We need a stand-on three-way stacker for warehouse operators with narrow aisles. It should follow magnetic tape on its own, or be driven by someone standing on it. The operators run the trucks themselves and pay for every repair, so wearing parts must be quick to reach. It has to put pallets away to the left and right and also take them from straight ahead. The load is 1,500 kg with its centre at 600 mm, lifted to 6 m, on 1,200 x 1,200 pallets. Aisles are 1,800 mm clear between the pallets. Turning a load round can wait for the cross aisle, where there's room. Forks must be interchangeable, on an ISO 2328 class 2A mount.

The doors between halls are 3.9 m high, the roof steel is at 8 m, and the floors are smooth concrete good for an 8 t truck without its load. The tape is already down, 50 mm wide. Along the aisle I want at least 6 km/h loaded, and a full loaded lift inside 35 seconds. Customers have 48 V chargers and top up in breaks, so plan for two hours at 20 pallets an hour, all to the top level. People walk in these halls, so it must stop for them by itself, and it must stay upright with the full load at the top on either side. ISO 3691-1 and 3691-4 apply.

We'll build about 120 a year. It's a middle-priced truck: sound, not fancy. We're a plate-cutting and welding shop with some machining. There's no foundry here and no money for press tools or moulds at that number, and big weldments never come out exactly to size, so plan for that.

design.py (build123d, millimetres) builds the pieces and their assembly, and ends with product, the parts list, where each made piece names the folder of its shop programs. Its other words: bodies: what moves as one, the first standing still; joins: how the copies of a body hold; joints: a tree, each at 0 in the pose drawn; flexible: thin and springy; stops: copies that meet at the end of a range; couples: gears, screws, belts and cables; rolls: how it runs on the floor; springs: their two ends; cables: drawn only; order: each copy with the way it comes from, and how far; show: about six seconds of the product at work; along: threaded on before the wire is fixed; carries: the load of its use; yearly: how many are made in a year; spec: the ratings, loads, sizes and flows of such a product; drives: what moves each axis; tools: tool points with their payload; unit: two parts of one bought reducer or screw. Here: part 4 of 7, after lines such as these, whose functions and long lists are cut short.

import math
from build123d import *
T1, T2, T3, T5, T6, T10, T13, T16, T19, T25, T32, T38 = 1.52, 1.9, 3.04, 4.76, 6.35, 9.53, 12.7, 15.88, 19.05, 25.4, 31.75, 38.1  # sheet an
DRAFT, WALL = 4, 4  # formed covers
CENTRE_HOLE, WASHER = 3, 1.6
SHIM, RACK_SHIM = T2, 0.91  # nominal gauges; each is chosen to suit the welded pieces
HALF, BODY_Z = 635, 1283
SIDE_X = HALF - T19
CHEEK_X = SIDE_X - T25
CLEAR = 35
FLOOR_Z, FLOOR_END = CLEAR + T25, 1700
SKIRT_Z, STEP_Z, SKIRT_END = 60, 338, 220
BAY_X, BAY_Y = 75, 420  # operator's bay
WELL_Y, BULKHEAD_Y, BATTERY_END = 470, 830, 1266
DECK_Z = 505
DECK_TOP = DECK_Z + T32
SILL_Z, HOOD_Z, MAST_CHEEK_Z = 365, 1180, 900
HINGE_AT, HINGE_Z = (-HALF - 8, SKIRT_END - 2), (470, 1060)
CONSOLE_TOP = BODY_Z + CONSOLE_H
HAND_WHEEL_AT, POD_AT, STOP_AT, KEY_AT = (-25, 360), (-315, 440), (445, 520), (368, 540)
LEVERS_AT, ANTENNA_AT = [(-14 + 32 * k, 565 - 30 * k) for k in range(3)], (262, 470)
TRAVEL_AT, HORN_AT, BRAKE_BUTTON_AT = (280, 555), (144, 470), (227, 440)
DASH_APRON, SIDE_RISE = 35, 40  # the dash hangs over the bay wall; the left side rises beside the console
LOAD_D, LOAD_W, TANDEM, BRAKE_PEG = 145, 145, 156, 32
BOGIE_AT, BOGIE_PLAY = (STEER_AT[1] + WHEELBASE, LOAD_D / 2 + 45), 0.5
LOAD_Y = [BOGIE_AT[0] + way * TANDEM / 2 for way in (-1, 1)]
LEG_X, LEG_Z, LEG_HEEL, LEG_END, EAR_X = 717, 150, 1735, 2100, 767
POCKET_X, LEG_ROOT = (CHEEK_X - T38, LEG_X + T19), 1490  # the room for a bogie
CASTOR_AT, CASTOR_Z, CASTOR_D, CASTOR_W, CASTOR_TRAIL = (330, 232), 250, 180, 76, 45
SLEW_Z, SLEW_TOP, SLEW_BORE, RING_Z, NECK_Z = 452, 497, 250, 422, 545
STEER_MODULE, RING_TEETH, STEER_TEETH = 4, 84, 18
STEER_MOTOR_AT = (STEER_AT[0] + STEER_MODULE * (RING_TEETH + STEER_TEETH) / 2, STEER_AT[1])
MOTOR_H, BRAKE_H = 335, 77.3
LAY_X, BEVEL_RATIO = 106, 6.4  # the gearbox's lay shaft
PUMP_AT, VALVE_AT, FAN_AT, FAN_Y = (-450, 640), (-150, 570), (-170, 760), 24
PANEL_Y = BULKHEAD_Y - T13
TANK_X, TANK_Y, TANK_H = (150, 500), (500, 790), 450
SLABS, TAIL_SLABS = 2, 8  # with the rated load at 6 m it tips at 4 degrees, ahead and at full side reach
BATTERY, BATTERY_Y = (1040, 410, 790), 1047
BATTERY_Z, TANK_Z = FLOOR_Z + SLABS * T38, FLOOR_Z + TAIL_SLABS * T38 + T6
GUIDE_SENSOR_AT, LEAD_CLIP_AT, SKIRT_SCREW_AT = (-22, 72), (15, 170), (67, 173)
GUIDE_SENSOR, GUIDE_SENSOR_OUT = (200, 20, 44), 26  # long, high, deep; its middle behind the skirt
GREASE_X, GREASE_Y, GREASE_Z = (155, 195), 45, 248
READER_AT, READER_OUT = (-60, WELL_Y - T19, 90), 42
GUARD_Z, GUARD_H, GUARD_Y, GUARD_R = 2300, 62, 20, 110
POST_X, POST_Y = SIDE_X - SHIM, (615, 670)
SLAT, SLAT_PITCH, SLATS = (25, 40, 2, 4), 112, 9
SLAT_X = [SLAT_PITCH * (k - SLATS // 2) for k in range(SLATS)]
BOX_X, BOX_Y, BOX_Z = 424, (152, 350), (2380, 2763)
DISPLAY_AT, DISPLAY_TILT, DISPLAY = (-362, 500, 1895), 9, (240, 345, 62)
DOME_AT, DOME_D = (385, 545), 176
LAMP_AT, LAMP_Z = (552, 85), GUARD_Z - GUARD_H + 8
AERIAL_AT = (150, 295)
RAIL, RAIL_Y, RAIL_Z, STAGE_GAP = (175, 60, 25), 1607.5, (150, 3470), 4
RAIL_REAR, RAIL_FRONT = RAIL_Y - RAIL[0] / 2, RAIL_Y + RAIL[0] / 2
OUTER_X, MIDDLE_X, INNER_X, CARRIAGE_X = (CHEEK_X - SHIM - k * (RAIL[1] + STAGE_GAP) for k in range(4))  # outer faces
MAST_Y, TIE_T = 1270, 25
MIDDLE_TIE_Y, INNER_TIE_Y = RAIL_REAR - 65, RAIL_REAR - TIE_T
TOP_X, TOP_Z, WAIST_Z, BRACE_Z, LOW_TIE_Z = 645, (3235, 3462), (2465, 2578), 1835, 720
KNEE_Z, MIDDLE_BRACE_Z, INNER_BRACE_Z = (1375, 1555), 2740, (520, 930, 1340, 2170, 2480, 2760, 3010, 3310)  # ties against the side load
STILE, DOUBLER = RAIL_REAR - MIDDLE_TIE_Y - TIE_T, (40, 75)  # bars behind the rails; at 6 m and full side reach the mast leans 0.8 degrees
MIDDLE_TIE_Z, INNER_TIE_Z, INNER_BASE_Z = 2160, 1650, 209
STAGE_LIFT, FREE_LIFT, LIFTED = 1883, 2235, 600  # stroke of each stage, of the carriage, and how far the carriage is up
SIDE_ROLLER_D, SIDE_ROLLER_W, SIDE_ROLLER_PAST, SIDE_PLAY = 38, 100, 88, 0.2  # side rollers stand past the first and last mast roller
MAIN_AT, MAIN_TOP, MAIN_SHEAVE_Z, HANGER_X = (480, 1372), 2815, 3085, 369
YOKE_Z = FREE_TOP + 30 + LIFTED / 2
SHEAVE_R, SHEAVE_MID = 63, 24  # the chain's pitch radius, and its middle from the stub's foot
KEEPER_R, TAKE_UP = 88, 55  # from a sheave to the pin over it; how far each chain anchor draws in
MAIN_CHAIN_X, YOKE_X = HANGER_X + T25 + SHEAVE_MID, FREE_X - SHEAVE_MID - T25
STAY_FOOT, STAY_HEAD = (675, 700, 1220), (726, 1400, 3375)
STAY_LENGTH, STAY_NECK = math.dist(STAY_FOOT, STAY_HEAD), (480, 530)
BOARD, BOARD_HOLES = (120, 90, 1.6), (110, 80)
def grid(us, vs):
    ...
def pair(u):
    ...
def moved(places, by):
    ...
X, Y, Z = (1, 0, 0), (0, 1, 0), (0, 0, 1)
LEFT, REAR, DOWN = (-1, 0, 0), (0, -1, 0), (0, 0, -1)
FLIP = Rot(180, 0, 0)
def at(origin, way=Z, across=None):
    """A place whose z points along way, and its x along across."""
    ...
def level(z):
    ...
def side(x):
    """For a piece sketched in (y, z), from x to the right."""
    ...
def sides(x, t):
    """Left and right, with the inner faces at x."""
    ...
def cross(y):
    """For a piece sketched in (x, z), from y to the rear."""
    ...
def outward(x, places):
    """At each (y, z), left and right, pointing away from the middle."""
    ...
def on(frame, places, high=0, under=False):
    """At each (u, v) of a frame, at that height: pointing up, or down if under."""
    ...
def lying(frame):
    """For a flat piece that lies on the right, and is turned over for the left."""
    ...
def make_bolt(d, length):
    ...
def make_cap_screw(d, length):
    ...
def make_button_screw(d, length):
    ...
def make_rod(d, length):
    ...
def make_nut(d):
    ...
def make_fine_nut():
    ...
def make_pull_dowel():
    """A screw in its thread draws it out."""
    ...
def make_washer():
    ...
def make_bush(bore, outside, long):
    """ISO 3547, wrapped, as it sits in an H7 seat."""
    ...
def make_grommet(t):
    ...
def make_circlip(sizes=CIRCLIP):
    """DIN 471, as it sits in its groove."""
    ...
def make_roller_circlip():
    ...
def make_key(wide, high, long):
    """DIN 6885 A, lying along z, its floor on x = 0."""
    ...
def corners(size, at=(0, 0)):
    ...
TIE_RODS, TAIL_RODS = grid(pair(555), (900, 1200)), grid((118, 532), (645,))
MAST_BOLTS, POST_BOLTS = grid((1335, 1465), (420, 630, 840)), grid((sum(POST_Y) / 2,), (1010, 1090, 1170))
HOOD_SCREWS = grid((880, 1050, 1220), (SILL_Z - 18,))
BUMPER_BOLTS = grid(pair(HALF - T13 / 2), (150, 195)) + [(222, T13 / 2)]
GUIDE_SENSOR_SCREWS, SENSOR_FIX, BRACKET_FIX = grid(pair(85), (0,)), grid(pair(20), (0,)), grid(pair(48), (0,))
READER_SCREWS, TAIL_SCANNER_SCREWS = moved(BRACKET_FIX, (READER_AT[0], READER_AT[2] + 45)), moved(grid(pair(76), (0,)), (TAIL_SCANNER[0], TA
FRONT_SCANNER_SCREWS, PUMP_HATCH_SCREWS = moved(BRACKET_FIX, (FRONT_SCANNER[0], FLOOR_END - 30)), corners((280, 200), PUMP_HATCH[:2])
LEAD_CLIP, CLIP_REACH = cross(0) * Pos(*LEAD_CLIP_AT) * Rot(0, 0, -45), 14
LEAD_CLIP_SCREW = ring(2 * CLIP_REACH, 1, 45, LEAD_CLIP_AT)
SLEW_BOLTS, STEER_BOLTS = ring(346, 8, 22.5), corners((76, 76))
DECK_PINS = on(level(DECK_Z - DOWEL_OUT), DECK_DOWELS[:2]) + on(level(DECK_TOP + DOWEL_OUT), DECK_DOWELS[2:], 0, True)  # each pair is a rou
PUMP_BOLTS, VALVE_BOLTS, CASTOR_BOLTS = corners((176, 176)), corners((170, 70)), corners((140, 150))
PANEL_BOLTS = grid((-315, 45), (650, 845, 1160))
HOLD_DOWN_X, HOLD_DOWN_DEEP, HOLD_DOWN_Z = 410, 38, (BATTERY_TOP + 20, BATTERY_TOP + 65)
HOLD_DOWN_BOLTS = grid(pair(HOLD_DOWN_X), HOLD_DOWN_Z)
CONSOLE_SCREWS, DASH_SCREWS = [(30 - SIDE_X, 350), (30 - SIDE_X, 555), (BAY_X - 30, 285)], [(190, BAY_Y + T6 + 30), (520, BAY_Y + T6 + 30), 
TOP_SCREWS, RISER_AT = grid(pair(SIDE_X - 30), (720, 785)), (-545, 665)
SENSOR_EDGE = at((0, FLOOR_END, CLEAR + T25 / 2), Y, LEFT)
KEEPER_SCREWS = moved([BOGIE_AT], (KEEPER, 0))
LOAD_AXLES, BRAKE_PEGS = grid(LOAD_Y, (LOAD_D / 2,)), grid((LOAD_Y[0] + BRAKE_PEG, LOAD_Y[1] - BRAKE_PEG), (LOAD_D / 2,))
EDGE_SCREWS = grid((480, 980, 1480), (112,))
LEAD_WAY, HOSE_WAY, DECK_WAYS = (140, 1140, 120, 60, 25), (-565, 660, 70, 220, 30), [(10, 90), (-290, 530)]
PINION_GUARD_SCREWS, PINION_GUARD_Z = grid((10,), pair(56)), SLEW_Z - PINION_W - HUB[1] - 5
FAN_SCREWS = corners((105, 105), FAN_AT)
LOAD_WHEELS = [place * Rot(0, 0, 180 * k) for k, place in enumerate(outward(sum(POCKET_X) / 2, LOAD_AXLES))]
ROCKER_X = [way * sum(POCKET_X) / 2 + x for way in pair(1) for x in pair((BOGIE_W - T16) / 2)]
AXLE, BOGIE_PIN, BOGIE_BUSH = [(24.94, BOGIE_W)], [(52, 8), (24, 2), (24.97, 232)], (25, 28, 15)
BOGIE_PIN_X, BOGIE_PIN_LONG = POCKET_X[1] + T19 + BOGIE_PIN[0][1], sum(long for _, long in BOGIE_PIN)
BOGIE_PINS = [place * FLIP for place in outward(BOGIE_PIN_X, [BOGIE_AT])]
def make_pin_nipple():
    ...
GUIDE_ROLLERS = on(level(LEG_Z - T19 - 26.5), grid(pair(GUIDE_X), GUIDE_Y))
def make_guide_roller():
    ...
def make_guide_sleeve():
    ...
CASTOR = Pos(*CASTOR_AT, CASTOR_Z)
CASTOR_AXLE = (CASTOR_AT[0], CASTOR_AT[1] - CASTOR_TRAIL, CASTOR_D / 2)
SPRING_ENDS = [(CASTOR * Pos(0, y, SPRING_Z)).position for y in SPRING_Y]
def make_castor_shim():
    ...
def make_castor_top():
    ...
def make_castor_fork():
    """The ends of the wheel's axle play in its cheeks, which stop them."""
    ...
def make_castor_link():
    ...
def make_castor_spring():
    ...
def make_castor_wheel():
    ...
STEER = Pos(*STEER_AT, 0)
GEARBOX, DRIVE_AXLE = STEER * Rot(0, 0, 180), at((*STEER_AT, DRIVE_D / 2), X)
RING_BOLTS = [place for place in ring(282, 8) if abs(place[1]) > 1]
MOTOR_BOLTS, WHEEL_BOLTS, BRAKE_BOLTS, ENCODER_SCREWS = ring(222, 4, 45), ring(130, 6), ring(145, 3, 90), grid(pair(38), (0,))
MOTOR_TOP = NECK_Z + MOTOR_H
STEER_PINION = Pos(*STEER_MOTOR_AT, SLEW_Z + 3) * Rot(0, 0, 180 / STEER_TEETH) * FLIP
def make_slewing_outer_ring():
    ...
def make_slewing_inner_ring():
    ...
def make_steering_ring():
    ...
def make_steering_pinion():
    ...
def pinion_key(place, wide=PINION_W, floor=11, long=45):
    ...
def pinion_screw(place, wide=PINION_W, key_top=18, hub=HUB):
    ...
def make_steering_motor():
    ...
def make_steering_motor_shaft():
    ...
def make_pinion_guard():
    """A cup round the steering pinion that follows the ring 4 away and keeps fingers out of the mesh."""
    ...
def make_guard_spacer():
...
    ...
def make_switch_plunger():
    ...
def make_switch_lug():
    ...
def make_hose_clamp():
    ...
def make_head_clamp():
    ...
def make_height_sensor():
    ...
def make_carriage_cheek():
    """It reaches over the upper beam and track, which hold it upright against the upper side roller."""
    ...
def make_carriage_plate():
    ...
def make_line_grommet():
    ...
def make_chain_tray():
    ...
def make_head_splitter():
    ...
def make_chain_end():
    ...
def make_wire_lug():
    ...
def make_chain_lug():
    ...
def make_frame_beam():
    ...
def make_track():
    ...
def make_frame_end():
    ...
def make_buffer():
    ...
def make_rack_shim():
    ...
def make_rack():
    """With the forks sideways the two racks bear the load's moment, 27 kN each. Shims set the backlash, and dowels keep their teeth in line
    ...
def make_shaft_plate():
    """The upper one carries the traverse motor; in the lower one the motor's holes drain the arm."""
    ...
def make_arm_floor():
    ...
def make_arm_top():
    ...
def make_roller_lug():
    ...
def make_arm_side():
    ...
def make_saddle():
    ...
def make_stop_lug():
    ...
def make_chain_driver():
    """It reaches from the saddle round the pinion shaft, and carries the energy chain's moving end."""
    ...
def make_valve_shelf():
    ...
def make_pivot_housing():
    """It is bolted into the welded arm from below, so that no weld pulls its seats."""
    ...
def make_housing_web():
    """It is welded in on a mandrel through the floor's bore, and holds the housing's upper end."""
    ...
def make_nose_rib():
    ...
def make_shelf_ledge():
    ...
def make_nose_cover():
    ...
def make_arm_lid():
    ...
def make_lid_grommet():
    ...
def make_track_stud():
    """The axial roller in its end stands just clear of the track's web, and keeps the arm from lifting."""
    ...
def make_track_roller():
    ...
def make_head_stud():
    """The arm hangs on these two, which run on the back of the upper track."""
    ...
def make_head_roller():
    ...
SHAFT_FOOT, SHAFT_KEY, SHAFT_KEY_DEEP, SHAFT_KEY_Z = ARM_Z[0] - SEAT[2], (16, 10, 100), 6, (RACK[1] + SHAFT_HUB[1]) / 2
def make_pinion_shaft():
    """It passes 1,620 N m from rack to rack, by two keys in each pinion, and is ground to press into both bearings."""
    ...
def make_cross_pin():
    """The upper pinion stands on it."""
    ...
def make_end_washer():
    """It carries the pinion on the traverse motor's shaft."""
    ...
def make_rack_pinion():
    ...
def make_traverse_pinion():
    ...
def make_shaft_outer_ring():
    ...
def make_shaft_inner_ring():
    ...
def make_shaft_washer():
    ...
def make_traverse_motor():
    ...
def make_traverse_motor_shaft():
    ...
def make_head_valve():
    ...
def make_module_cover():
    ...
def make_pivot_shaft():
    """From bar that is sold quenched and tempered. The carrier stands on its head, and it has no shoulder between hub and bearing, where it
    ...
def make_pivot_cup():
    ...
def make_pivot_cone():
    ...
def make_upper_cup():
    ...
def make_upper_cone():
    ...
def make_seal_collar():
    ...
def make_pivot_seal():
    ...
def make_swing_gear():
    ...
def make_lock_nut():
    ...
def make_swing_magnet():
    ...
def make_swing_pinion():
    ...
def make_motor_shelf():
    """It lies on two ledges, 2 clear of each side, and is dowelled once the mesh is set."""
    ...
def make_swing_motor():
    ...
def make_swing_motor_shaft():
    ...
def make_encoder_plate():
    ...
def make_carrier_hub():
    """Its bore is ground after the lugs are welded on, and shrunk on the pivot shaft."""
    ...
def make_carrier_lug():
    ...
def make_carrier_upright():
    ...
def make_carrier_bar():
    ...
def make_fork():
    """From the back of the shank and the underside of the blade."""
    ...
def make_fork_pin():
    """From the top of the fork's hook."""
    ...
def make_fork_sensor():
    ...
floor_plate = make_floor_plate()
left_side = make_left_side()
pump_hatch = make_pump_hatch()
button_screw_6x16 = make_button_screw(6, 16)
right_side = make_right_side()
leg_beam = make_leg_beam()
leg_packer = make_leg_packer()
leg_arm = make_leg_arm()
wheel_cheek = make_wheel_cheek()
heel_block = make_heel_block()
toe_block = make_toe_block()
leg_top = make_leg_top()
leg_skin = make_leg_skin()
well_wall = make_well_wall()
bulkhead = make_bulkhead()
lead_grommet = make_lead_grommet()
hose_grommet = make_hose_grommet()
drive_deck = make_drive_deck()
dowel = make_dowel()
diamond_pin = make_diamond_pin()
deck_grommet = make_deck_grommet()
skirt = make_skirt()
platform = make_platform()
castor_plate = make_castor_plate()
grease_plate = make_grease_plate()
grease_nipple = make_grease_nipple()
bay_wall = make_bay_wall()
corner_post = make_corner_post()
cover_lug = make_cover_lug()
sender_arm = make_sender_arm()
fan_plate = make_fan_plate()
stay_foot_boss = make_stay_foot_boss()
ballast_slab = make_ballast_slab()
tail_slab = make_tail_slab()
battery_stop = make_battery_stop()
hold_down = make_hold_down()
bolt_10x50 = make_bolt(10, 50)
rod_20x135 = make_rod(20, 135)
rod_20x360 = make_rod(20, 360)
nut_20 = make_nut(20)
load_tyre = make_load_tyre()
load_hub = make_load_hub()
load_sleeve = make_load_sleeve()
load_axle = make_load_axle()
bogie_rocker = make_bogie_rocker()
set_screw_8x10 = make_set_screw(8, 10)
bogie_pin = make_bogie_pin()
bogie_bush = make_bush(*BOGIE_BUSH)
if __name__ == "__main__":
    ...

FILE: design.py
    pin_nipple = make_pin_nipple()
    cap_screw_6x20 = make_cap_screw(6, 20)
    guide_roller = make_guide_roller()
    guide_sleeve = make_guide_sleeve()
    bolt_16x70 = make_bolt(16, 70)
    castor_shim = make_castor_shim()
    castor_top = make_castor_top()
    castor_fork = make_castor_fork()
    castor_link = make_castor_link()
    castor_spring = make_castor_spring()
    castor_wheel = make_castor_wheel()
    cap_screw_12x35 = make_cap_screw(12, 35)
    slewing_outer_ring = make_slewing_outer_ring()
    slewing_inner_ring = make_slewing_inner_ring()
    cap_screw_12x55 = make_cap_screw(12, 55)
    steering_ring = make_steering_ring()
    cap_screw_12x70 = make_cap_screw(12, 70)
    steering_pinion = make_steering_pinion()
    steering_motor = make_steering_motor()
    steering_motor_shaft = make_steering_motor_shaft()
    cap_screw_8x30 = make_cap_screw(8, 30)
    key_8x7x45 = make_key(8, 7, 45)
    pinion_guard = make_pinion_guard()
    guard_spacer = make_guard_spacer()
    guard_washer = make_guard_washer()
    cap_screw_6x130 = make_cap_screw(6, 130)
    gearbox_case = make_gearbox_case()
    gearbox_input = make_gearbox_input()
    gearbox_lay_shaft = make_gearbox_lay_shaft()
    gearbox_output = make_gearbox_output()
    drive_tyre = make_drive_tyre()
    drive_rim = make_drive_rim()
    bolt_16x40 = make_bolt(16, 40)
    drive_stator = make_drive_stator()
    drive_rotor = make_drive_rotor()
    cap_screw_10x35 = make_cap_screw(10, 35)
    brake_body = make_brake_body()
    brake_disc = make_brake_disc()
    cap_screw_8x90 = make_cap_screw(8, 90)
    encoder = make_encoder()
    cap_screw_4x12 = make_cap_screw(4, 12)
    pump_motor = make_pump_motor()
    gear_pump = make_gear_pump()
    cap_screw_10x30 = make_cap_screw(10, 30)
    cap_screw_12x40 = make_cap_screw(12, 40)
    lift_valve = make_lift_valve()
    pressure_sensor = make_pressure_sensor()
    tank_base = make_tank_base()
    tank_wall = make_tank_wall()
    tank_lid = make_tank_lid()
    return_filter = make_return_filter()
    suction_strainer = make_suction_strainer()
    cap_screw_8x20 = make_cap_screw(8, 20)
    power_panel = make_power_panel()
    bolt_6x20 = make_bolt(6, 20)
    inverter = make_inverter()
    steering_controller = make_steering_controller()
    contactor = make_contactor()
    steering_contactor = make_steering_contactor()
    fuse_block = make_fuse_block()
    junction_box = make_junction_box()
    cap_screw_6x16 = make_cap_screw(6, 16)
    fan = make_fan()
    fan_guard = make_fan_guard()
    cap_screw_4x45 = make_cap_screw(4, 45)
    battery = make_battery()
    battery_hood = make_battery_hood()
    door = make_door()
    hinge_pin = make_hinge_pin()
    hinge_socket = make_hinge_socket()
    latch_case = make_latch_case()
    latch_bolt = make_latch_bolt()
    console = make_console()
    dash = make_dash()
    console_spacer = make_console_spacer()
    washer = make_washer()
    button_screw_6x70 = make_button_screw(6, 70)
    top_cover = make_top_cover()
    grommet_T3 = make_grommet(T3)
    button_screw_6x12 = make_button_screw(6, 12)
    pod = make_pod()
    gauge = make_gauge()
    steering_sender = make_steering_sender()
    sender_shaft = make_sender_shaft()
    button_screw_5x12 = make_button_screw(5, 12)
    hand_wheel = make_hand_wheel()
    lever = make_lever()
    travel_lever = make_travel_lever()
    push_button = make_push_button()
    antenna = make_antenna()
    key_switch = make_key_switch()
    stop_button = make_stop_button()
    panel_nut = make_panel_nut()
    side_pad = make_side_pad()
    floor_mat = make_floor_mat()
    presence_pedal = make_presence_pedal()
    bumper_carrier = make_bumper_carrier()
    bolt_8x20 = make_bolt(8, 20)
    bumper_edge = make_bumper_edge()
    side_edge = make_side_edge()
    cap_screw_6x12 = make_cap_screw(6, 12)
    guide_sensor = make_guide_sensor()
    guide_bracket = make_guide_bracket()
    cap_screw_6x55 = make_cap_screw(6, 55)
    reader_bracket = make_reader_bracket()
    tag_reader = make_tag_reader()
    cap_screw_4x10 = make_cap_screw(4, 10)
    tail_bracket = make_tail_bracket()
    front_bracket = make_front_bracket()
    scanner = make_scanner()
    scanner_cap = make_scanner_cap()
    lead_clip = make_lead_clip()
    guard_post = make_guard_post()
    post_shim = make_post_shim()
    bolt_16x45 = make_bolt(16, 45)
    guard_rim = make_guard_rim()
    guard_bar = make_guard_bar()
    slat = make_slat()
    cabinet_bearer = make_cabinet_bearer()
    display_pole = make_display_pole()
    display_arm = make_display_arm()
    display_plate = make_display_plate()
    display = make_display()
    dome_plate = make_dome_plate()
    dome_base = make_dome_base()
    dome = make_dome()
    cap_screw_5x12 = make_cap_screw(5, 12)
    lamp_plate = make_lamp_plate()
    warning_lamp = make_warning_lamp()
    roof_aerial = make_roof_aerial()
    isolator = make_isolator()
    nut_8 = make_nut(8)
    cabinet = make_cabinet()
    cabinet_end = make_cabinet_end()
    cabinet_lid = make_cabinet_lid()
    button_screw_4x8 = make_button_screw(4, 8)
    mounting_plate = make_mounting_plate()
    plate_spacer = make_plate_spacer()
    button_screw_6x20 = make_button_screw(6, 20)
    din_rail = make_din_rail()
    cap_screw_5x8 = make_cap_screw(5, 8)
    converter = make_converter()
    vehicle_controller = make_vehicle_controller()
    safety_relay = make_safety_relay()
    wireless_client = make_wireless_client()
    terminal_block = make_terminal_block()
    grommet_T1 = make_grommet(T1)
    io_board = make_io_board()
    board_spacer = make_board_spacer()
    cap_screw_3x16 = make_cap_screw(3, 16)
    mast_rail = make_mast_rail()
    stage_rail = make_stage_rail()
    inner_rail = make_inner_rail()
    carriage_stop = make_carriage_stop()
    bolt_12x45 = make_bolt(12, 45)
    mast_foot = make_mast_foot()
    mast_shim = make_mast_shim()
    bolt_20x45 = make_bolt(20, 45)
    mast_base = make_mast_base()
    grommet_T25 = make_grommet(T25)
    mast_switch = make_mast_switch()
    cap_screw_5x50 = make_cap_screw(5, 50)
    low_tie = make_low_tie()
    knee_beam = make_knee_beam()
    beam_strut = make_beam_strut()
    top_beam = make_top_beam()
    waist_beam = make_waist_beam()
    top_cheek = make_top_cheek()
    waist_cheek = make_waist_cheek()
    cheek_block = make_cheek_block()
    foot_column = make_foot_column()
    lower_column = make_lower_column()
    upper_column = make_upper_column()
    centre_post = make_centre_post()
    mast_brace = make_mast_brace()
    cylinder_guide = make_cylinder_guide()
    barrel_lug = make_barrel_lug()
    stay_head_boss = make_stay_head_boss()
    stay_eye = make_stay_eye()
    fine_nut = make_fine_nut()
    stay_bolt = make_stay_bolt()
    stay_plug = make_stay_plug()
    left_hand_plug = make_left_hand_plug()
    stay_sleeve = make_stay_sleeve()
    stay_tube_piece = make_stay_tube()
    rod_24x130 = make_rod(24, 130)
    middle_foot_tie = make_middle_foot_tie()
    middle_waist_tie = make_middle_waist_tie()
    middle_top_tie = make_middle_top_tie()
    rail_stile = make_rail_stile()
    stile_doubler = make_stile_doubler()
    mast_cap = make_mast_cap()
    sheave_hanger = make_sheave_hanger()
    inner_tie = make_inner_tie()
    inner_brace = make_inner_brace()
    inner_base = make_inner_base()
    anchor_arm = make_anchor_arm()
    bolt_16x55 = make_bolt(16, 55)
    bolt_16x50 = make_bolt(16, 50)
    cylinder_fork = make_cylinder_fork()
    main_barrel = make_main_barrel()
    main_ram = make_main_ram()
    free_barrel = make_free_barrel()
    free_ram = make_free_ram()
    bolt_16x60 = make_bolt(16, 60)
    cap_screw_8x45 = make_cap_screw(8, 45)
    yoke_base = make_yoke_base()
    yoke_cheek = make_yoke_cheek()
    roller_stub = make_roller_stub()
    sheave_stub = make_sheave_stub()
    mast_roller = make_mast_roller()
    roller_inner_ring = make_roller_inner_ring()
    roller_circlip = make_roller_circlip()
    side_lug = make_side_lug()
    side_roller = make_side_roller()
    side_bush = make_bush(*SIDE_BUSH)
    side_pin = make_side_pin()
    bearing_inner_ring = make_bearing_inner_ring()
    sheave_outer_ring = make_sheave_outer_ring()
    circlip = make_circlip()
    chain_sheave = make_chain_sheave()
    hose_sheave = make_hose_sheave()
    free_hose_sheave = make_free_hose_sheave()
    chain_keeper = make_chain_keeper()
    hose_keeper = make_hose_keeper()
    chain_anchor = make_chain_anchor()
    nut_16 = make_nut(16)
    switch_lug = make_switch_lug()
    chain_switch = make_chain_switch()
    switch_plunger = make_switch_plunger()
    cap_screw_4x25 = make_cap_screw(4, 25)
    hose_clamp = make_hose_clamp()
    head_clamp = make_head_clamp()
    cap_screw_6x35 = make_cap_screw(6, 35)
    height_sensor = make_height_sensor()
    carriage_cheek = make_carriage_cheek()
    carriage_plate = make_carriage_plate()
    line_grommet = make_line_grommet()
    chain_tray = make_chain_tray()
    head_splitter = make_head_splitter()
    cap_screw_4x30 = make_cap_screw(4, 30)
    chain_driver = make_chain_driver()
    chain_end = make_chain_end()
    cap_screw_5x30 = make_cap_screw(5, 30)
    wire_lug = make_wire_lug()
    chain_lug = make_chain_lug()
    frame_beam = make_frame_beam()
    track = make_track()
    frame_end = make_frame_end()
    bolt_12x35 = make_bolt(12, 35)
    buffer = make_buffer()
    rack = make_rack()
    rack_shim = make_rack_shim()
    pull_dowel = make_pull_dowel()
    bolt_12x40 = make_bolt(12, 40)
    shaft_plate = make_shaft_plate()
    arm_floor = make_arm_floor()
    arm_top = make_arm_top()
    roller_lug = make_roller_lug()
    arm_side = make_arm_side()
    saddle = make_saddle()
    stop_lug = make_stop_lug()
    valve_shelf = make_valve_shelf()
    pivot_housing = make_pivot_housing()
    bolt_12x100 = make_bolt(12, 100)
    housing_web = make_housing_web()
    nose_rib = make_nose_rib()
    shelf_ledge = make_shelf_ledge()
    nose_cover = make_nose_cover()
    arm_lid = make_arm_lid()
    lid_grommet = make_lid_grommet()
    track_stud = make_track_stud()
    track_roller = make_track_roller()
    head_stud = make_head_stud()
    head_roller = make_head_roller()
    pinion_shaft = make_pinion_shaft()
    rack_pinion = make_rack_pinion()
    shaft_key = make_key(*SHAFT_KEY)
    traverse_pinion = make_traverse_pinion()
    cross_pin = make_cross_pin()
    end_washer = make_end_washer()
    key_10x8x45 = make_key(10, 8, 45)
    shaft_outer_ring = make_shaft_outer_ring()
    shaft_inner_ring = make_shaft_inner_ring()
    shaft_washer = make_shaft_washer()
    traverse_motor = make_traverse_motor()
    traverse_motor_shaft = make_traverse_motor_shaft()
    head_valve = make_head_valve()
    cap_screw_10x25 = make_cap_screw(10, 25)
    module_cover = make_module_cover()
    cap_screw_4x55 = make_cap_screw(4, 55)
    pivot_shaft = make_pivot_shaft()
    pivot_cup = make_pivot_cup()
    pivot_cone = make_pivot_cone()
    upper_cup = make_upper_cup()
    upper_cone = make_upper_cone()
    pivot_seal = make_pivot_seal()
    seal_collar = make_seal_collar()
    swing_gear = make_swing_gear()
    key_28x16x70 = make_key(28, 16, 70)
    key_25x14x56 = make_key(25, 14, 56)
    lock_nut = make_lock_nut()
    swing_magnet = make_swing_magnet()
    swing_pinion = make_swing_pinion()
    key_12x8x70 = make_key(12, 8, 70)
    motor_shelf = make_motor_shelf()
    swing_motor = make_swing_motor()
    swing_motor_shaft = make_swing_motor_shaft()
    cap_screw_12x30 = make_cap_screw(12, 30)
    encoder_plate = make_encoder_plate()
    carrier_hub = make_carrier_hub()
    carrier_lug = make_carrier_lug()
    carrier_upright = make_carrier_upright()
    carrier_bar = make_carrier_bar()
    cap_screw_12x20 = make_cap_screw(12, 20)
    fork = make_fork()
    fork_pin = make_fork_pin()
    fork_sensor = make_fork_sensor()
    assembly = Compound(children=[
        level(CLEAR) * floor_plate,  # Floor plate-1
        side(-HALF) * left_side,  # Left side-1
        side(-HALF - T2) * pump_hatch,  # Pump hatch-1
        *[place * button_screw_6x16 for place in on(side(-HALF - T2), PUMP_HATCH_SCREWS, 0, True)],  # Hatch screw
        side(SIDE_X) * right_side,  # Right side-1
        *[place * leg_beam for place in sides(CHEEK_X, T25)],  # Leg beam
        *[place * leg_packer for place in sides(POCKET_X[0], T38)],  # Leg packer
        *[place * leg_arm for place in sides(POCKET_X[0] - T32, T32)],  # Leg arm
        *[place * wheel_cheek for place in sides(POCKET_X[1], T19)],  # Wheel cheek
        *[place * heel_block for place in [Pos(x, LEG_HEEL, LEG_Z - T19 - 90) for x in (-POCKET_X[1], HALF)]],  # Heel block
        *[place * toe_block for place in [Pos(x, LEG_END - 20, CLEAR) for x in (-POCKET_X[1], POCKET_X[0])]],  # Toe block

        *[place * leg_top for place in lying(level(LEG_Z - T19))(T19)],  # Leg top
        *[place * leg_skin for place in sides(LEG_X + T19 - T6, T6)],  # Leg skin
        cross(WELL_Y) * well_wall,  # Well wall-1
        cross(BULKHEAD_Y) * bulkhead,  # Bulkhead-1
        *[place * lead_grommet for place in on(cross(BULKHEAD_Y), [LEAD_WAY[:2]])],  # Lead grommet
        *[place * hose_grommet for place in on(cross(BULKHEAD_Y), [HOSE_WAY[:2]])],  # Hose grommet
        level(DECK_Z) * drive_deck,  # Drive deck-1
        *[place * dowel for place in DECK_PINS[::2]],  # Deck dowel
        *[place * diamond_pin for place in DECK_PINS[1::2]],  # Diamond pin
        *[place * deck_grommet for place in on(level(DECK_Z - 4), DECK_WAYS)],  # Deck grommet
        Pos() * skirt,  # Skirt-1
        level(STEP_Z - T10) * platform,  # Platform-1
        level(CASTOR_Z + T3) * castor_plate,  # Castor plate-1
        cross(GREASE_Y + T10) * grease_plate,  # Grease plate-1
        *[place * grease_nipple for place in on(cross(GREASE_Y), grid(GREASE_X, (GREASE_Z,)))],  # Grease nipple
        Pos() * bay_wall,  # Bay wall-1
        Pos() * corner_post,  # Corner post-1
        *[place * cover_lug for place in [Pos(x, y, BODY_Z - T10) * Rot(0, 0, 90 if 0 < x < SIDE_X - 30 and y > BAY_Y else 180 * (x > 0)) for x, y in CONSOLE_SCREWS + DASH_SCREWS + TOP_SCREWS]],  # Cover lug
        level(BODY_Z - T10) * sender_arm,  # Sender arm-1
        cross(FAN_Y) * fan_plate,  # Fan plate-1
        *[place * stay_foot_boss for place in outward(HALF, [STAY_FOOT[1:]])],  # Stay foot boss
        *[place * ballast_slab for place in [level(FLOOR_Z + k * T38) for k in range(SLABS)]],  # Ballast slab
        *[place * tail_slab for place in [level(FLOOR_Z + k * T38) for k in range(TAIL_SLABS)]],  # Tail slab
        *[place * battery_stop for place in lying(level(BATTERY_Z))(T13)],  # Battery stop
        *[place * hold_down for place in sides(HOLD_DOWN_X - T25 / 2, T25)],  # Hold-down
        *[place * bolt_10x50 for place in on(cross(BULKHEAD_Y + HOLD_DOWN_DEEP), HOLD_DOWN_BOLTS, 0, True)],  # Hold-down bolt
        *[place * rod_20x135 for place in on(level(CLEAR + 137), TIE_RODS)],  # Tie rod
        *[place * rod_20x360 for place in on(level(CLEAR + 362), TAIL_RODS)],  # Tail rod
        *[place * nut_20 for place in on(level(BATTERY_Z + T13), TIE_RODS) + on(level(TANK_Z), TAIL_RODS)],  # Ballast nut
        *[place * load_tyre for place in LOAD_WHEELS],  # Load tyre
        *[place * load_hub for place in LOAD_WHEELS],  # Load hub
        *[place * load_sleeve for place in LOAD_WHEELS],  # Load sleeve
        *[place * load_axle for place in outward(POCKET_X[0] + BOGIE_PLAY, LOAD_AXLES)],  # Load axle
        *[place * bogie_rocker for place in [side(x - T16 / 2) for x in ROCKER_X]],  # Bogie rocker
        *[place * set_screw_8x10 for place in [at((x, y + way * (AXLE[0][0] / 2 + 10), LOAD_D / 2), (0, way, 0)) for x in ROCKER_X for y, way in zip(LOAD_Y, pair(1))]],  # Axle set screw
        *[place * bogie_pin for place in BOGIE_PINS],  # Bogie pin
        *[place * bogie_bush for place in [at((x - BOGIE_BUSH[2] / 2, *BOGIE_AT), X) for x in ROCKER_X]],  # Bogie bush
        *[place * pin_nipple for place in [pin * end for pin in BOGIE_PINS for end in (FLIP, level(BOGIE_PIN_LONG))]],  # Pin nipple
        *[place * cap_screw_6x20 for place in outward(POCKET_X[1] + T19 + BOGIE_PIN[0][1], KEEPER_SCREWS)],  # Keeper screw
        *[place * cap_screw_8x30 for place in outward(POCKET_X[1] + T19, BRAKE_PEGS[:1])],  # Bogie stop
        *[place * guide_roller for place in GUIDE_ROLLERS],  # Guide roller
        *[place * guide_sleeve for place in GUIDE_ROLLERS],  # Guide sleeve
        *[place * bolt_16x70 for place in [place * level(-26.5) * FLIP for place in GUIDE_ROLLERS]],  # Guide bolt
        CASTOR * castor_shim,  # Castor shim-1
        CASTOR * castor_top,  # Castor top-1
        CASTOR * castor_fork,  # Castor fork-1
        CASTOR * castor_link,  # Castor link-1
        at(SPRING_ENDS[0], Y) * castor_spring,  # Castor spring-1
        at(CASTOR_AXLE, X) * castor_wheel,  # Castor wheel-1
        *[place * cap_screw_12x35 for place in on(CASTOR, CASTOR_BOLTS, -14, True)],  # Castor bolt
        STEER * slewing_outer_ring,  # Slewing outer ring-1
        STEER * slewing_inner_ring,  # Slewing inner ring-1
        *[place * cap_screw_12x55 for place in on(STEER, SLEW_BOLTS, DECK_TOP)],  # Slewing bolt
        STEER * level(RING_Z) * steering_ring,  # Steering ring-1
        *[place * cap_screw_12x70 for place in on(STEER, RING_BOLTS, RING_Z - 20, True)],  # Ring bolt
        STEER_PINION * steering_pinion,  # Steering pinion-1
        Pos(*STEER_MOTOR_AT, DECK_TOP) * steering_motor,  # Steering motor-1
        Pos(*STEER_MOTOR_AT, DECK_TOP) * Rot(0, 0, 180 / STEER_TEETH) * steering_motor_shaft,  # Steering motor shaft-1
        *[place * cap_screw_8x30 for place in on(Pos(*STEER_MOTOR_AT, DECK_TOP), STEER_BOLTS, 14)],  # Steering bolt
        pinion_key(STEER_PINION) * key_8x7x45,  # Steering key-1
        pinion_screw(STEER_PINION) * set_screw_8x10,  # Steering set screw-1
        Pos(*STEER_MOTOR_AT) * pinion_guard,  # Pinion guard-1
        *[place * guard_spacer for place in on(Pos(*STEER_MOTOR_AT), PINION_GUARD_SCREWS, PINION_GUARD_Z)],  # Guard spacer
        *[place * guard_washer for place in on(Pos(*STEER_MOTOR_AT), PINION_GUARD_SCREWS, PINION_GUARD_Z, True)],  # Guard washer
        *[place * cap_screw_6x130 for place in on(Pos(*STEER_MOTOR_AT), PINION_GUARD_SCREWS, PINION_GUARD_Z - WASHER, True)],  # Pinion guard screw
        GEARBOX * gearbox_case,  # Gearbox case-1
        STEER * gearbox_input,  # Gearbox input-1
        GEARBOX * Pos(LAY_X, 0) * gearbox_lay_shaft,  # Gearbox lay shaft-1
        DRIVE_AXLE * gearbox_output,  # Gearbox output-1
        DRIVE_AXLE * drive_tyre,  # Drive tyre-1
        DRIVE_AXLE * drive_rim,  # Drive rim-1
        *[place * bolt_16x40 for place in on(DRIVE_AXLE, WHEEL_BOLTS, -18)],  # Wheel bolt
        STEER * level(NECK_Z) * drive_stator,  # Drive stator-1
        STEER * level(NECK_Z) * drive_rotor,  # Drive rotor-1
        *[place * cap_screw_10x35 for place in on(STEER, MOTOR_BOLTS, NECK_Z + 15)],  # Motor bolt
        STEER * level(MOTOR_TOP) * brake_body,  # Brake body-1
        STEER * level(MOTOR_TOP) * brake_disc,  # Brake disc-1
        *[place * cap_screw_8x90 for place in on(STEER, BRAKE_BOLTS, MOTOR_TOP + BRAKE_H)],  # Brake bolt
        STEER * level(MOTOR_TOP + BRAKE_H) * encoder,  # Drive encoder-1
        *[place * cap_screw_4x12 for place in on(STEER, ENCODER_SCREWS, MOTOR_TOP + BRAKE_H + 5)],  # Drive encoder screw
        PUMP * pump_motor,  # Pump motor-1
        PUMP * gear_pump,  # Gear pump-1
        *[place * cap_screw_10x30 for place in on(PUMP, SAE_A, -14, True)],  # Flange bolt
        *[place * cap_screw_12x40 for place in on(PUMP, PUMP_BOLTS, 16)],  # Pump bolt
        VALVE * lift_valve,  # Lift valve-1
        VALVE * GAUGE_PORT * pressure_sensor,  # Pressure sensor-1
        *[place * cap_screw_10x35 for place in on(VALVE, VALVE_BOLTS, 15)],  # Valve bolt
        level(TANK_Z - T6) * tank_base,  # Tank base-1
        *[place * tank_wall for place in [Pos(sum(TANK_X) / 2, sum(TANK_Y) / 2, TANK_Z) * Rot(0, 0, turn) for turn in (0, 180)]],  # Tank wall
        level(TANK_TOP - T10) * tank_lid,  # Tank lid-1
        Pos(*FILTER_AT, TANK_TOP) * return_filter,  # Return filter-1
        Pos(*SUCTION_AT, TANK_TOP) * suction_strainer,  # Suction strainer-1
        *[place * cap_screw_8x20 for place in on(level(TANK_TOP + 10), moved(FILTER_SCREWS, FILTER_AT) + moved(FILTER_SCREWS, SUCTION_AT))],  # Filter screw
        cross(PANEL_Y) * power_panel,  # Power panel-1
        *[place * bolt_6x20 for place in on(cross(BULKHEAD_Y), PANEL_BOLTS, 0, True)],  # Panel bolt
        *[place * inverter for place in on(POWER, INVERTER_AT)],  # Inverter
        *[place * steering_controller for place in on(POWER, [STEER_DRIVER_AT])],  # Steering controller
        *[place * contactor for place in on(POWER, CONTACTOR_AT[:2])],  # Contactor
        *[place * steering_contactor for place in on(POWER, CONTACTOR_AT[2:])],  # Steering contactor
        *[place * fuse_block for place in on(POWER, [FUSE_AT])],  # Fuse block
        *[place * junction_box for place in on(POWER, [JUNCTION_AT])],  # Junction box
        *[place * cap_screw_6x16 for place in on(POWER, POWER_SCREWS, 8)],  # Unit screw
        at((FAN_AT[0], FAN_Y, FAN_AT[1]), Y) * fan,  # Fan-1
        at((FAN_AT[0], FAN_Y + 38, FAN_AT[1]), Y) * fan_guard,  # Fan guard-1
        *[place * cap_screw_4x45 for place in on(cross(FAN_Y + 40), FAN_SCREWS, 0, True)],  # Fan screw
        Pos(0, BATTERY_Y, BATTERY_Z) * battery,  # Battery-1
        Pos() * battery_hood,  # Battery hood-1
        *[place * button_screw_6x16 for place in outward(HALF + T2, HOOD_SCREWS)],  # Hood screw
        Pos() * door,  # Door-1
        *[place * hinge_pin for place in [Pos(*HINGE_AT, z) for z in HINGE_Z]],  # Hinge pin
        *[place * hinge_socket for place in [Pos(*HINGE_AT, z) for z in HINGE_Z]],  # Hinge socket
        LATCH * latch_case,  # Latch case-1
        LATCH * latch_bolt,  # Latch bolt-1
        level(BODY_Z) * console,  # Console-1
        level(BODY_Z - DASH_APRON) * dash,  # Dash-1
        *[place * console_spacer for place in on(level(BODY_Z), CONSOLE_SCREWS + DASH_SCREWS)],  # Console spacer
        *[place * washer for place in on(level(CONSOLE_TOP), CONSOLE_SCREWS + DASH_SCREWS)],  # Console washer
        *[place * button_screw_6x70 for place in on(level(CONSOLE_TOP + WASHER), CONSOLE_SCREWS + DASH_SCREWS)],  # Console screw
        level(BODY_Z) * top_cover,  # Top cover-1
        Pos(*RISER_AT, BODY_Z + T3 + 3) * FLIP * grommet_T3,  # Cover grommet-1
        *[place * button_screw_6x12 for place in on(level(BODY_Z + T3), TOP_SCREWS)],  # Top screw
        POD * pod,  # Pod-1
        POD * POD_FACE.location * gauge,  # Gauge-1
        Pos(*HAND_WHEEL_AT, CONSOLE_TOP - WALL) * steering_sender,  # Steering sender-1
        Pos(*HAND_WHEEL_AT, CONSOLE_TOP - WALL) * sender_shaft,  # Sender shaft-1
        *[place * button_screw_5x12 for place in on(Pos(*HAND_WHEEL_AT, CONSOLE_TOP), SENDER_SCREWS)],  # Sender screw
        Pos(*HAND_WHEEL_AT, HAND_WHEEL_Z) * hand_wheel,  # Hand wheel-1
        Pos(*HAND_WHEEL_AT, HAND_WHEEL_Z + HAND_HUB_BORE + HAND_HUB_FLOOR) * cap_screw_5x12,  # Hand wheel screw-1
        *[place * lever for place in on(level(CONSOLE_TOP), LEVERS_AT)],  # Lever
        Pos(*ANTENNA_AT, CONSOLE_TOP) * antenna,  # Antenna-1
        Pos(*KEY_AT, CONSOLE_TOP) * key_switch,  # Key switch-1
        Pos(*STOP_AT, CONSOLE_TOP) * stop_button,  # Stop button-1
        Pos(*TRAVEL_AT, CONSOLE_TOP) * travel_lever,  # Travel lever-1
        Pos(*HORN_AT, CONSOLE_TOP) * push_button,  # Horn button-1
        Pos(*BRAKE_BUTTON_AT, CONSOLE_TOP) * push_button,  # Brake button-1
        *[place * panel_nut for place in on(level(CONSOLE_TOP - WALL), [STOP_AT, KEY_AT, ANTENNA_AT, *LEVERS_AT], 0, True) + on(POD * POD_FACE.location, [(0, 0)], -WALL, True) + [Pos(*LAMP_AT, LAMP_Z + T5), Pos(*AERIAL_AT, BOX_Z[1] - T1) * FLIP] + on(level(CONSOLE_TOP - WALL), DRIVING_AT, 0, True)],  # Panel nut
        at((HALF - T6, 0, 0), LEFT, REAR) * side_pad,  # Side pad-1
        level(STEP_Z) * floor_mat,  # Floor mat-1
        Pos(170, 290, STEP_Z + 6) * presence_pedal,  # Presence pedal-1
        level(SKIRT_Z - T6) * bumper_carrier,  # Bumper carrier-1
        *[place * bolt_8x20 for place in on(level(SKIRT_Z - T6), BUMPER_BOLTS, 0, True)],  # Bumper bolt
        Pos() * bumper_edge,  # Bumper edge-1
        *[place * side_edge for place in (side(LEG_X + T19), at((-LEG_X - T19, 0, 2 * EDGE_SCREWS[0][1]), LEFT))],  # Side edge
        *[place * cap_screw_6x12 for place in outward(LEG_X + T19 + 6, EDGE_SCREWS)],  # Edge screw
        *[place * guide_sensor for place in (GUIDE_SENSOR_TOP * at((0, GUIDE_SENSOR[2] / 2, -GUIDE_SENSOR[1] / 2), REAR), SENSOR_EDGE)],  # Guide sensor
        *[place * cap_screw_6x55 for place in on(SENSOR_EDGE, GUIDE_SENSOR_SCREWS, GUIDE_SENSOR[2])],  # Guide sensor screw
        GUIDE_SENSOR_TOP * guide_bracket,  # Guide bracket-1
        *[place * cap_screw_4x10 for place in on(GUIDE_SENSOR_TOP, GUIDE_SENSOR_FIX, T3)],  # Guide bracket screw
        READER * reader_bracket,  # Reader bracket-1
        *[place * cap_screw_6x12 for place in on(cross(READER_AT[1] - T3), READER_SCREWS) + on(cross(-T3), TAIL_SCANNER_SCREWS) + on(level(FLOOR_Z + T3), FRONT_SCANNER_SCREWS) + on(cross(-T3), moved(GUIDE_SENSOR_SCREWS, GUIDE_SENSOR_AT))],  # Bracket screw
        READER * tag_reader,  # Tag reader-1
        *[place * cap_screw_4x10 for place in on(READER, SENSOR_FIX, T3)],  # Reader screw
        SCANNERS[0] * FLIP * tail_bracket,  # Tail bracket-1
        SCANNERS[1] * FLIP * front_bracket,  # Front bracket-1
        *[place * scanner for place in SCANNERS],  # Scanner
        *[place * scanner_cap for place in SCANNERS],  # Scanner cap
        *[place * cap_screw_4x10 for place in [spot for place in SCANNERS for spot in on(place, SENSOR_FIX, -T3, True)]],  # Scanner screw
        LEAD_CLIP * lead_clip,  # Lead clip-1
        *[place * button_screw_6x12 for place in on(cross(0), LEAD_CLIP_SCREW, 2) + on(cross(0), [SKIRT_SCREW_AT])],  # Skirt screw
        *[place * guard_post for place in sides(POST_X - T32, T32)],  # Guard post
        *[place * post_shim for place in sides(POST_X, SHIM)],  # Post shim
        *[place * bolt_16x45 for place in outward(HALF, POST_BOLTS)],  # Post bolt
        level(GUARD_Z - GUARD_H) * guard_rim,  # Guard rim-1
        Pos(T32 - POST_X, SLAT_Y[1], GUARD_Z - GUARD_H + 2) * guard_bar,  # Guard bar-1
        *[place * slat for place in [at((x, SLAT_Y[1], SLAT_Z + SLAT[1] / 2), REAR) for x in SLAT_X]],  # Slat
        *[place * cabinet_bearer for place in [at((x + 25, BOX_Y[0], GUARD_Z), Z, Y) for x in (SLAT_X[1], SLAT_X[-2])]],  # Cabinet bearer
        Pos(SLAT_X[0], DISPLAY_AT[1], POLE_Z) * display_pole,  # Display pole-1
        cross(DISPLAY_AT[1] + T10 / 2) * display_arm,  # Display arm-1
        DISPLAY_BACK * level(-T5) * display_plate,  # Display plate-1
        DISPLAY_BACK * display,  # Display-1
        *[place * cap_screw_4x12 for place in on(DISPLAY_BACK, VESA, -T5, True)],  # Display screw
        level(SLAT_Z - T5) * dome_plate,  # Dome plate-1
        Pos(*DOME_AT, SLAT_Z - T5) * dome_base,  # Dome base-1
        Pos(*DOME_AT, SLAT_Z - T5) * dome,  # Dome-1
        *[place * cap_screw_5x12 for place in on(Pos(*DOME_AT, SLAT_Z), DOME_SCREWS)],  # Dome screw
        level(LAMP_Z) * lamp_plate,  # Lamp plate-1
        Pos(*LAMP_AT, LAMP_Z) * FLIP * warning_lamp,  # Warning lamp-1
        Pos(*AERIAL_AT, BOX_Z[1]) * roof_aerial,  # Roof aerial-1
        *[place * isolator for place in on(level(GUARD_Z + 40), ISOLATORS)],  # Isolator
        *[place * nut_8 for place in on(level(BOX_Z[0] + T1), ISOLATORS)],  # Isolator nut
        Pos() * cabinet,  # Cabinet-1
        *[place * cabinet_end for place in sides(BOX_X - T5, T5)],  # Cabinet end
        Pos() * cabinet_lid,  # Cabinet lid-1
        *[place * button_screw_4x8 for place in outward(BOX_X + T1, LID_SCREWS)],  # Lid screw
        BOX_BACK * level(10) * mounting_plate,  # Mounting plate-1
        *[place * plate_spacer for place in on(BOX_BACK, PLATE_SCREWS)],  # Plate spacer
        *[place * button_screw_6x20 for place in on(BOX_BACK, PLATE_SCREWS, -T1, True)],  # Plate screw
        BOX_PLATE * Pos(*DIN_AT) * din_rail,  # Din rail-1
        *[place * cap_screw_5x8 for place in on(BOX_PLATE, DIN_SCREWS, 1)],  # Rail screw
        BOX_PLATE * Pos(*DIN_AT) * Pos(-185, 0) * converter,  # Converter-1
        BOX_PLATE * Pos(*DIN_AT) * Pos(-50, 0) * vehicle_controller,  # Vehicle controller-1
        BOX_PLATE * Pos(*DIN_AT) * Pos(65, 0) * safety_relay,  # Safety relay-1
        BOX_PLATE * Pos(*DIN_AT) * Pos(122, 0) * wireless_client,  # Wireless client-1
        BOX_PLATE * Pos(*DIN_AT) * Pos(192, 0) * terminal_block,  # Terminal block-1
        Pos(*GLAND_AT, BOX_Z[0] - 3) * grommet_T1,  # Grommet-1
        *[place * io_board for place in [place * level(8) for place in BOARDS]],  # Io board
        *[place * board_spacer for place in [spot for place in BOARDS for spot in on(place, corners(BOARD_HOLES))]],  # Board spacer
        *[place * cap_screw_3x16 for place in [spot for place in BOARDS for spot in on(place, corners(BOARD_HOLES), 8 + BOARD[2])]],  # Board screw
        *[place * mast_rail for place in rails(OUTER_X)],  # Outer rail
        *[place * stage_rail for place in rails(MIDDLE_X)],  # Middle rail
        *[place * inner_rail for place in rails(INNER_X)],  # Inner rail
        *[place * carriage_stop for place in CARRIAGE_STOPS],  # Carriage stop
        *[place * bolt_12x45 for place in [spot for place in CARRIAGE_STOPS for spot in on(place, STOP_BOLTS, T19)]],  # Carriage stop bolt
        *[place * mast_foot for place in sides(OUTER_X, T25)],  # Mast foot
        *[place * mast_shim for place in sides(OUTER_X + T25, SHIM)],  # Mast shim
        *[place * bolt_20x45 for place in outward(HALF, MAST_BOLTS)],  # Mast bolt
        level(RAIL_Z[0]) * mast_base,  # Mast base-1
        Pos(*FLOOR_WAY, BASE_TOP + 3) * FLIP * grommet_T25,  # Base grommet-1

        Pos(*MAST_SWITCH_AT, BASE_TOP) * mast_switch,  # Mast switch-1
        *[place * cap_screw_5x50 for place in on(Pos(*MAST_SWITCH_AT, BASE_TOP), MAST_SWITCH_FIX, MAST_SWITCH[2])],  # Mast switch screw
        cross(TIE_Y) * low_tie,  # Low tie-1
        cross(TIE_Y) * knee_beam,  # Knee beam-1
        *[place * beam_strut for place in [at((x, TIE_Y, sum(z) / 2), Y) for x in pair(OUTER_X - STRUT[0] / 2) for z in (KNEE_Z, WAIST_Z, TOP_Z)]],  # Beam strut
        cross(TIE_Y) * top_beam,  # Top beam-1
        cross(TIE_Y) * waist_beam,  # Waist beam-1
        *[place * top_cheek for place in sides(TOP_X - T19, T19)],  # Top cheek
        *[place * waist_cheek for place in sides(TOP_X - T19, T19)],  # Waist cheek
        *[place * cheek_block for place in [Pos(x, RAIL_REAR + 20, z) for x in (T19 - TOP_X, OUTER_X) for z in (WAIST_Z[0] + 16, 3090, 3350)]],  # Cheek block
        *[place * foot_column for place in [Pos(x, MAST_Y + COLUMN[1] / 2, MAST_CHEEK_Z) for x in pair(COLUMN_X)]],  # Foot column
        *[place * lower_column for place in [Pos(x, MAST_Y + COLUMN[1] / 2, KNEE_Z[1]) for x in pair(COLUMN_X)]],  # Lower column
        *[place * upper_column for place in [Pos(x, TIE_Y - T32 + COLUMN[1] / 2, WAIST_Z[1]) for x in pair(COLUMN_X)]],  # Upper column
        Pos(0, TIE_Y + CENTRE_POST[1] / 2, BASE_TOP) * centre_post,  # Centre post-1
        Pos(COLUMN[0] / 2 - COLUMN_X, TIE_Y - 15, BRACE_Z) * mast_brace,  # Mast brace-1
        *[place * cylinder_guide for place in lying(level(WAIST_Z[0]))(T19)],  # Cylinder guide
        *[place * barrel_lug for place in lying(level(MAIN_TOP - T38))(T38)],  # Barrel lug
        *[place * stay_head_boss for place in outward(TOP_X, [STAY_HEAD[1:]])],  # Stay head boss
        *[place * stay_eye for place in STAY_ENDS[1::2]],  # Stay eye
        *[place * stay_eye for place in STAY_ENDS[::2]],  # Left-hand eye
        *[place * fine_nut for place in [end * level(PLUG_AT) * FLIP for end in STAY_ENDS[1::2]]],  # Eye nut
        *[place * fine_nut for place in [end * level(PLUG_AT) * FLIP for end in STAY_ENDS[::2]]],  # Left-hand nut
        *[place * stay_bolt for place in [pin * level(-STAY_BOLT_IN) for pin in STAY_PINS]],  # Stay bolt
        *[place * nut_20 for place in [pin * level(15.5) for pin in STAY_PINS]],  # Stay nut
        *[place * stay_plug for place in [stay * level(z) for stay in STAYS for z in (STAY_NECK[0] - PLUG_H, STAY_NECK[1], STAY_LENGTH - PLUG_AT - PLUG_H)]],  # Stay plug
        *[place * left_hand_plug for place in [stay * level(PLUG_AT) for stay in STAYS]],  # Left-hand plug
        *[place * stay_sleeve for place in [stay * level(PLUG_AT + PLUG_H) for stay in STAYS]],  # Stay sleeve
        *[place * stay_tube_piece for place in [stay * level(STAY_NECK[1] + PLUG_H) for stay in STAYS]],  # Stay tube
        *[place * rod_24x130 for place in [stay * level(STAY_NECK[1] + PLUG_H) for stay in STAYS]],  # Stay adjuster
        *[place * fine_nut for place in [stay * end for stay in STAYS for end in (level(STAY_NECK[0]), level(STAY_NECK[1]) * FLIP)]],  # Adjuster nut
        Pos(-MIDDLE_X, MIDDLE_TIE_Y, MIDDLE_TIES[0][0]) * middle_foot_tie,  # Middle foot tie-1
        *[place * middle_waist_tie for place in [Pos(-MIDDLE_X, MIDDLE_TIE_Y, z) for z in (MIDDLE_TIE_Z, MIDDLE_BRACE_Z)]],  # Middle waist tie
        Pos(-MIDDLE_X, MIDDLE_TIE_Y, MIDDLE_TIES[2][0]) * middle_top_tie,  # Middle top tie-1
        *[place * rail_stile for place in [at((x, RAIL_REAR - STILE, RAIL_Z[0]), LEFT, Z) for face in (MIDDLE_X, OUTER_X) for x in (RAIL[1] - face, face)]],  # Rail stile
        *[place * stile_doubler for place in [at((x, RAIL_REAR - STILE - DOUBLER[0], sum(MIDDLE_TIES[0])), LEFT, Z) for x in (DOUBLER[1] - MIDDLE_X, MIDDLE_X)]],  # Stile doubler
        level(CAP_Z) * mast_cap,  # Mast cap-1
        *[place * sheave_hanger for place in sides(HANGER_X, T25)],  # Sheave hanger
        Pos(-INNER_X, INNER_TIE_Y, INNER_TIE_Z) * inner_tie,  # Inner tie-1
        *[place * inner_brace for place in [Pos(-INNER_X, INNER_TIE_Y, z) for z in INNER_BRACE_Z]],  # Inner brace
        level(INNER_BASE_Z) * inner_base,  # Inner base-1
        *[place * anchor_arm for place in lying(level(INNER_BASE_Z + T25))(T32)],  # Anchor arm
        *[place * bolt_16x55 for place in on(level(INNER_BASE_Z), [(way * x, y) for way in pair(1) for x, y in ANCHOR_BOLTS], 0, True)],  # Anchor bolt
        *[place * cylinder_fork for place in lying(level(INNER_TIE_Z + 30))(T25)],  # Cylinder fork
        *[place * main_barrel for place in on(level(BASE_TOP), MAIN_CYLINDERS)],  # Main barrel
        *[place * main_ram for place in on(level(MAIN_FLOOR), MAIN_CYLINDERS)],  # Main ram
        *[place * free_barrel for place in [Pos(x, y, FREE_FOOT) * Rot(0, 0, math.copysign(90, -x)) for x, y in FREE_CYLINDERS]],  # Free barrel
        *[place * free_ram for place in on(level(FREE_FLOOR + LIFTED / 2), FREE_CYLINDERS)],  # Free ram
        *[place * bolt_16x50 for place in on(level(RAIL_Z[0]), MAIN_CYLINDERS, 0, True) + on(level(INNER_BASE_Z), FREE_CYLINDERS, 0, True)],  # Barrel bolt
        *[place * bolt_16x60 for place in on(level(CAP_Z + T32), MAIN_CYLINDERS)],  # Cap bolt
        *[place * cap_screw_8x45 for place in [at((x, y + 40, YOKE_Z + T19 / 2), Y) for x, y in FREE_CYLINDERS]],  # Yoke bolt
        *[place * yoke_base for place in [Pos(*spot) * place for spot, place in zip(FREE_CYLINDERS, lying(level(YOKE_Z))(T19))]],  # Yoke base
        *[place * yoke_cheek for place in sides(YOKE_X, T25)],  # Yoke cheek
        *[place * roller_stub for place in ROLLERS],  # Roller stub
        *[place * sheave_stub for place in [place * level(-STUB[0][1]) for place in SHEAVES]],  # Sheave stub
        *[place * mast_roller for place in ROLLERS],  # Mast roller
        *[place * roller_inner_ring for place in ROLLERS],  # Roller inner ring
        *[place * roller_circlip for place in [place * level(30.05) for place in ROLLERS]],  # Roller circlip
        *[place * side_lug for place in [place * level(z) for place in SIDE_ROLLERS for z in (-SIDE_PIN[1] / 2, SIDE_PIN[1] / 2 - T10)]],  # Side lug
        *[place * side_roller for place in [place * level(-SIDE_ROLLER_W / 2) for place in SIDE_ROLLERS]],  # Side roller
        *[place * side_bush for place in [place * level(z) for place in SIDE_ROLLERS for z in (-SIDE_ROLLER_W / 2, SIDE_ROLLER_W / 2 - SIDE_BUSH[2])]],  # Side bush
        *[place * side_pin for place in [place * level(-SIDE_PIN[1] / 2) for place in SIDE_ROLLERS]],  # Side pin
        *[place * bearing_inner_ring for place in SHEAVES],  # Sheave inner ring
        *[place * sheave_outer_ring for place in SHEAVES],  # Sheave outer ring
        *[place * circlip for place in [place * level(SHEAVE_MID + SHEAVE_BEARING[2] / 2 + 0.05) for place in SHEAVES]],  # Sheave circlip
        *[place * chain_sheave for place in [place * level(SHEAVE_GAP) for place in CHAIN_SHEAVES]],  # Chain sheave
        HOSE_SHEAVES[0] * level(SHEAVE_GAP) * hose_sheave,  # Hose sheave-1
        HOSE_SHEAVES[1] * level(SHEAVE_GAP) * free_hose_sheave,  # Free hose sheave-1
        *[place * chain_keeper for place in [level(KEEPER_R) * place for place in CHAIN_SHEAVES]],  # Chain keeper
        *[place * hose_keeper for place in [level(KEEPER_R) * place for place in HOSE_SHEAVES]],  # Hose keeper
        *[place * chain_anchor for place in [Pos(x, y, z + t) for x, y, z, t in ANCHORS]],  # Chain anchor
        *[place * nut_16 for place in [Pos(x, y, z) * FLIP for x, y, z, t in ANCHORS]],  # Anchor nut
        *[place * nut_16 for place in [Pos(x, y, z + t) for x, y, z, t in ANCHORS]],  # Anchor lock nut
        *[place * switch_lug for place in [seat * level(-T6) for seat in SWITCH_SEATS]],  # Switch lug
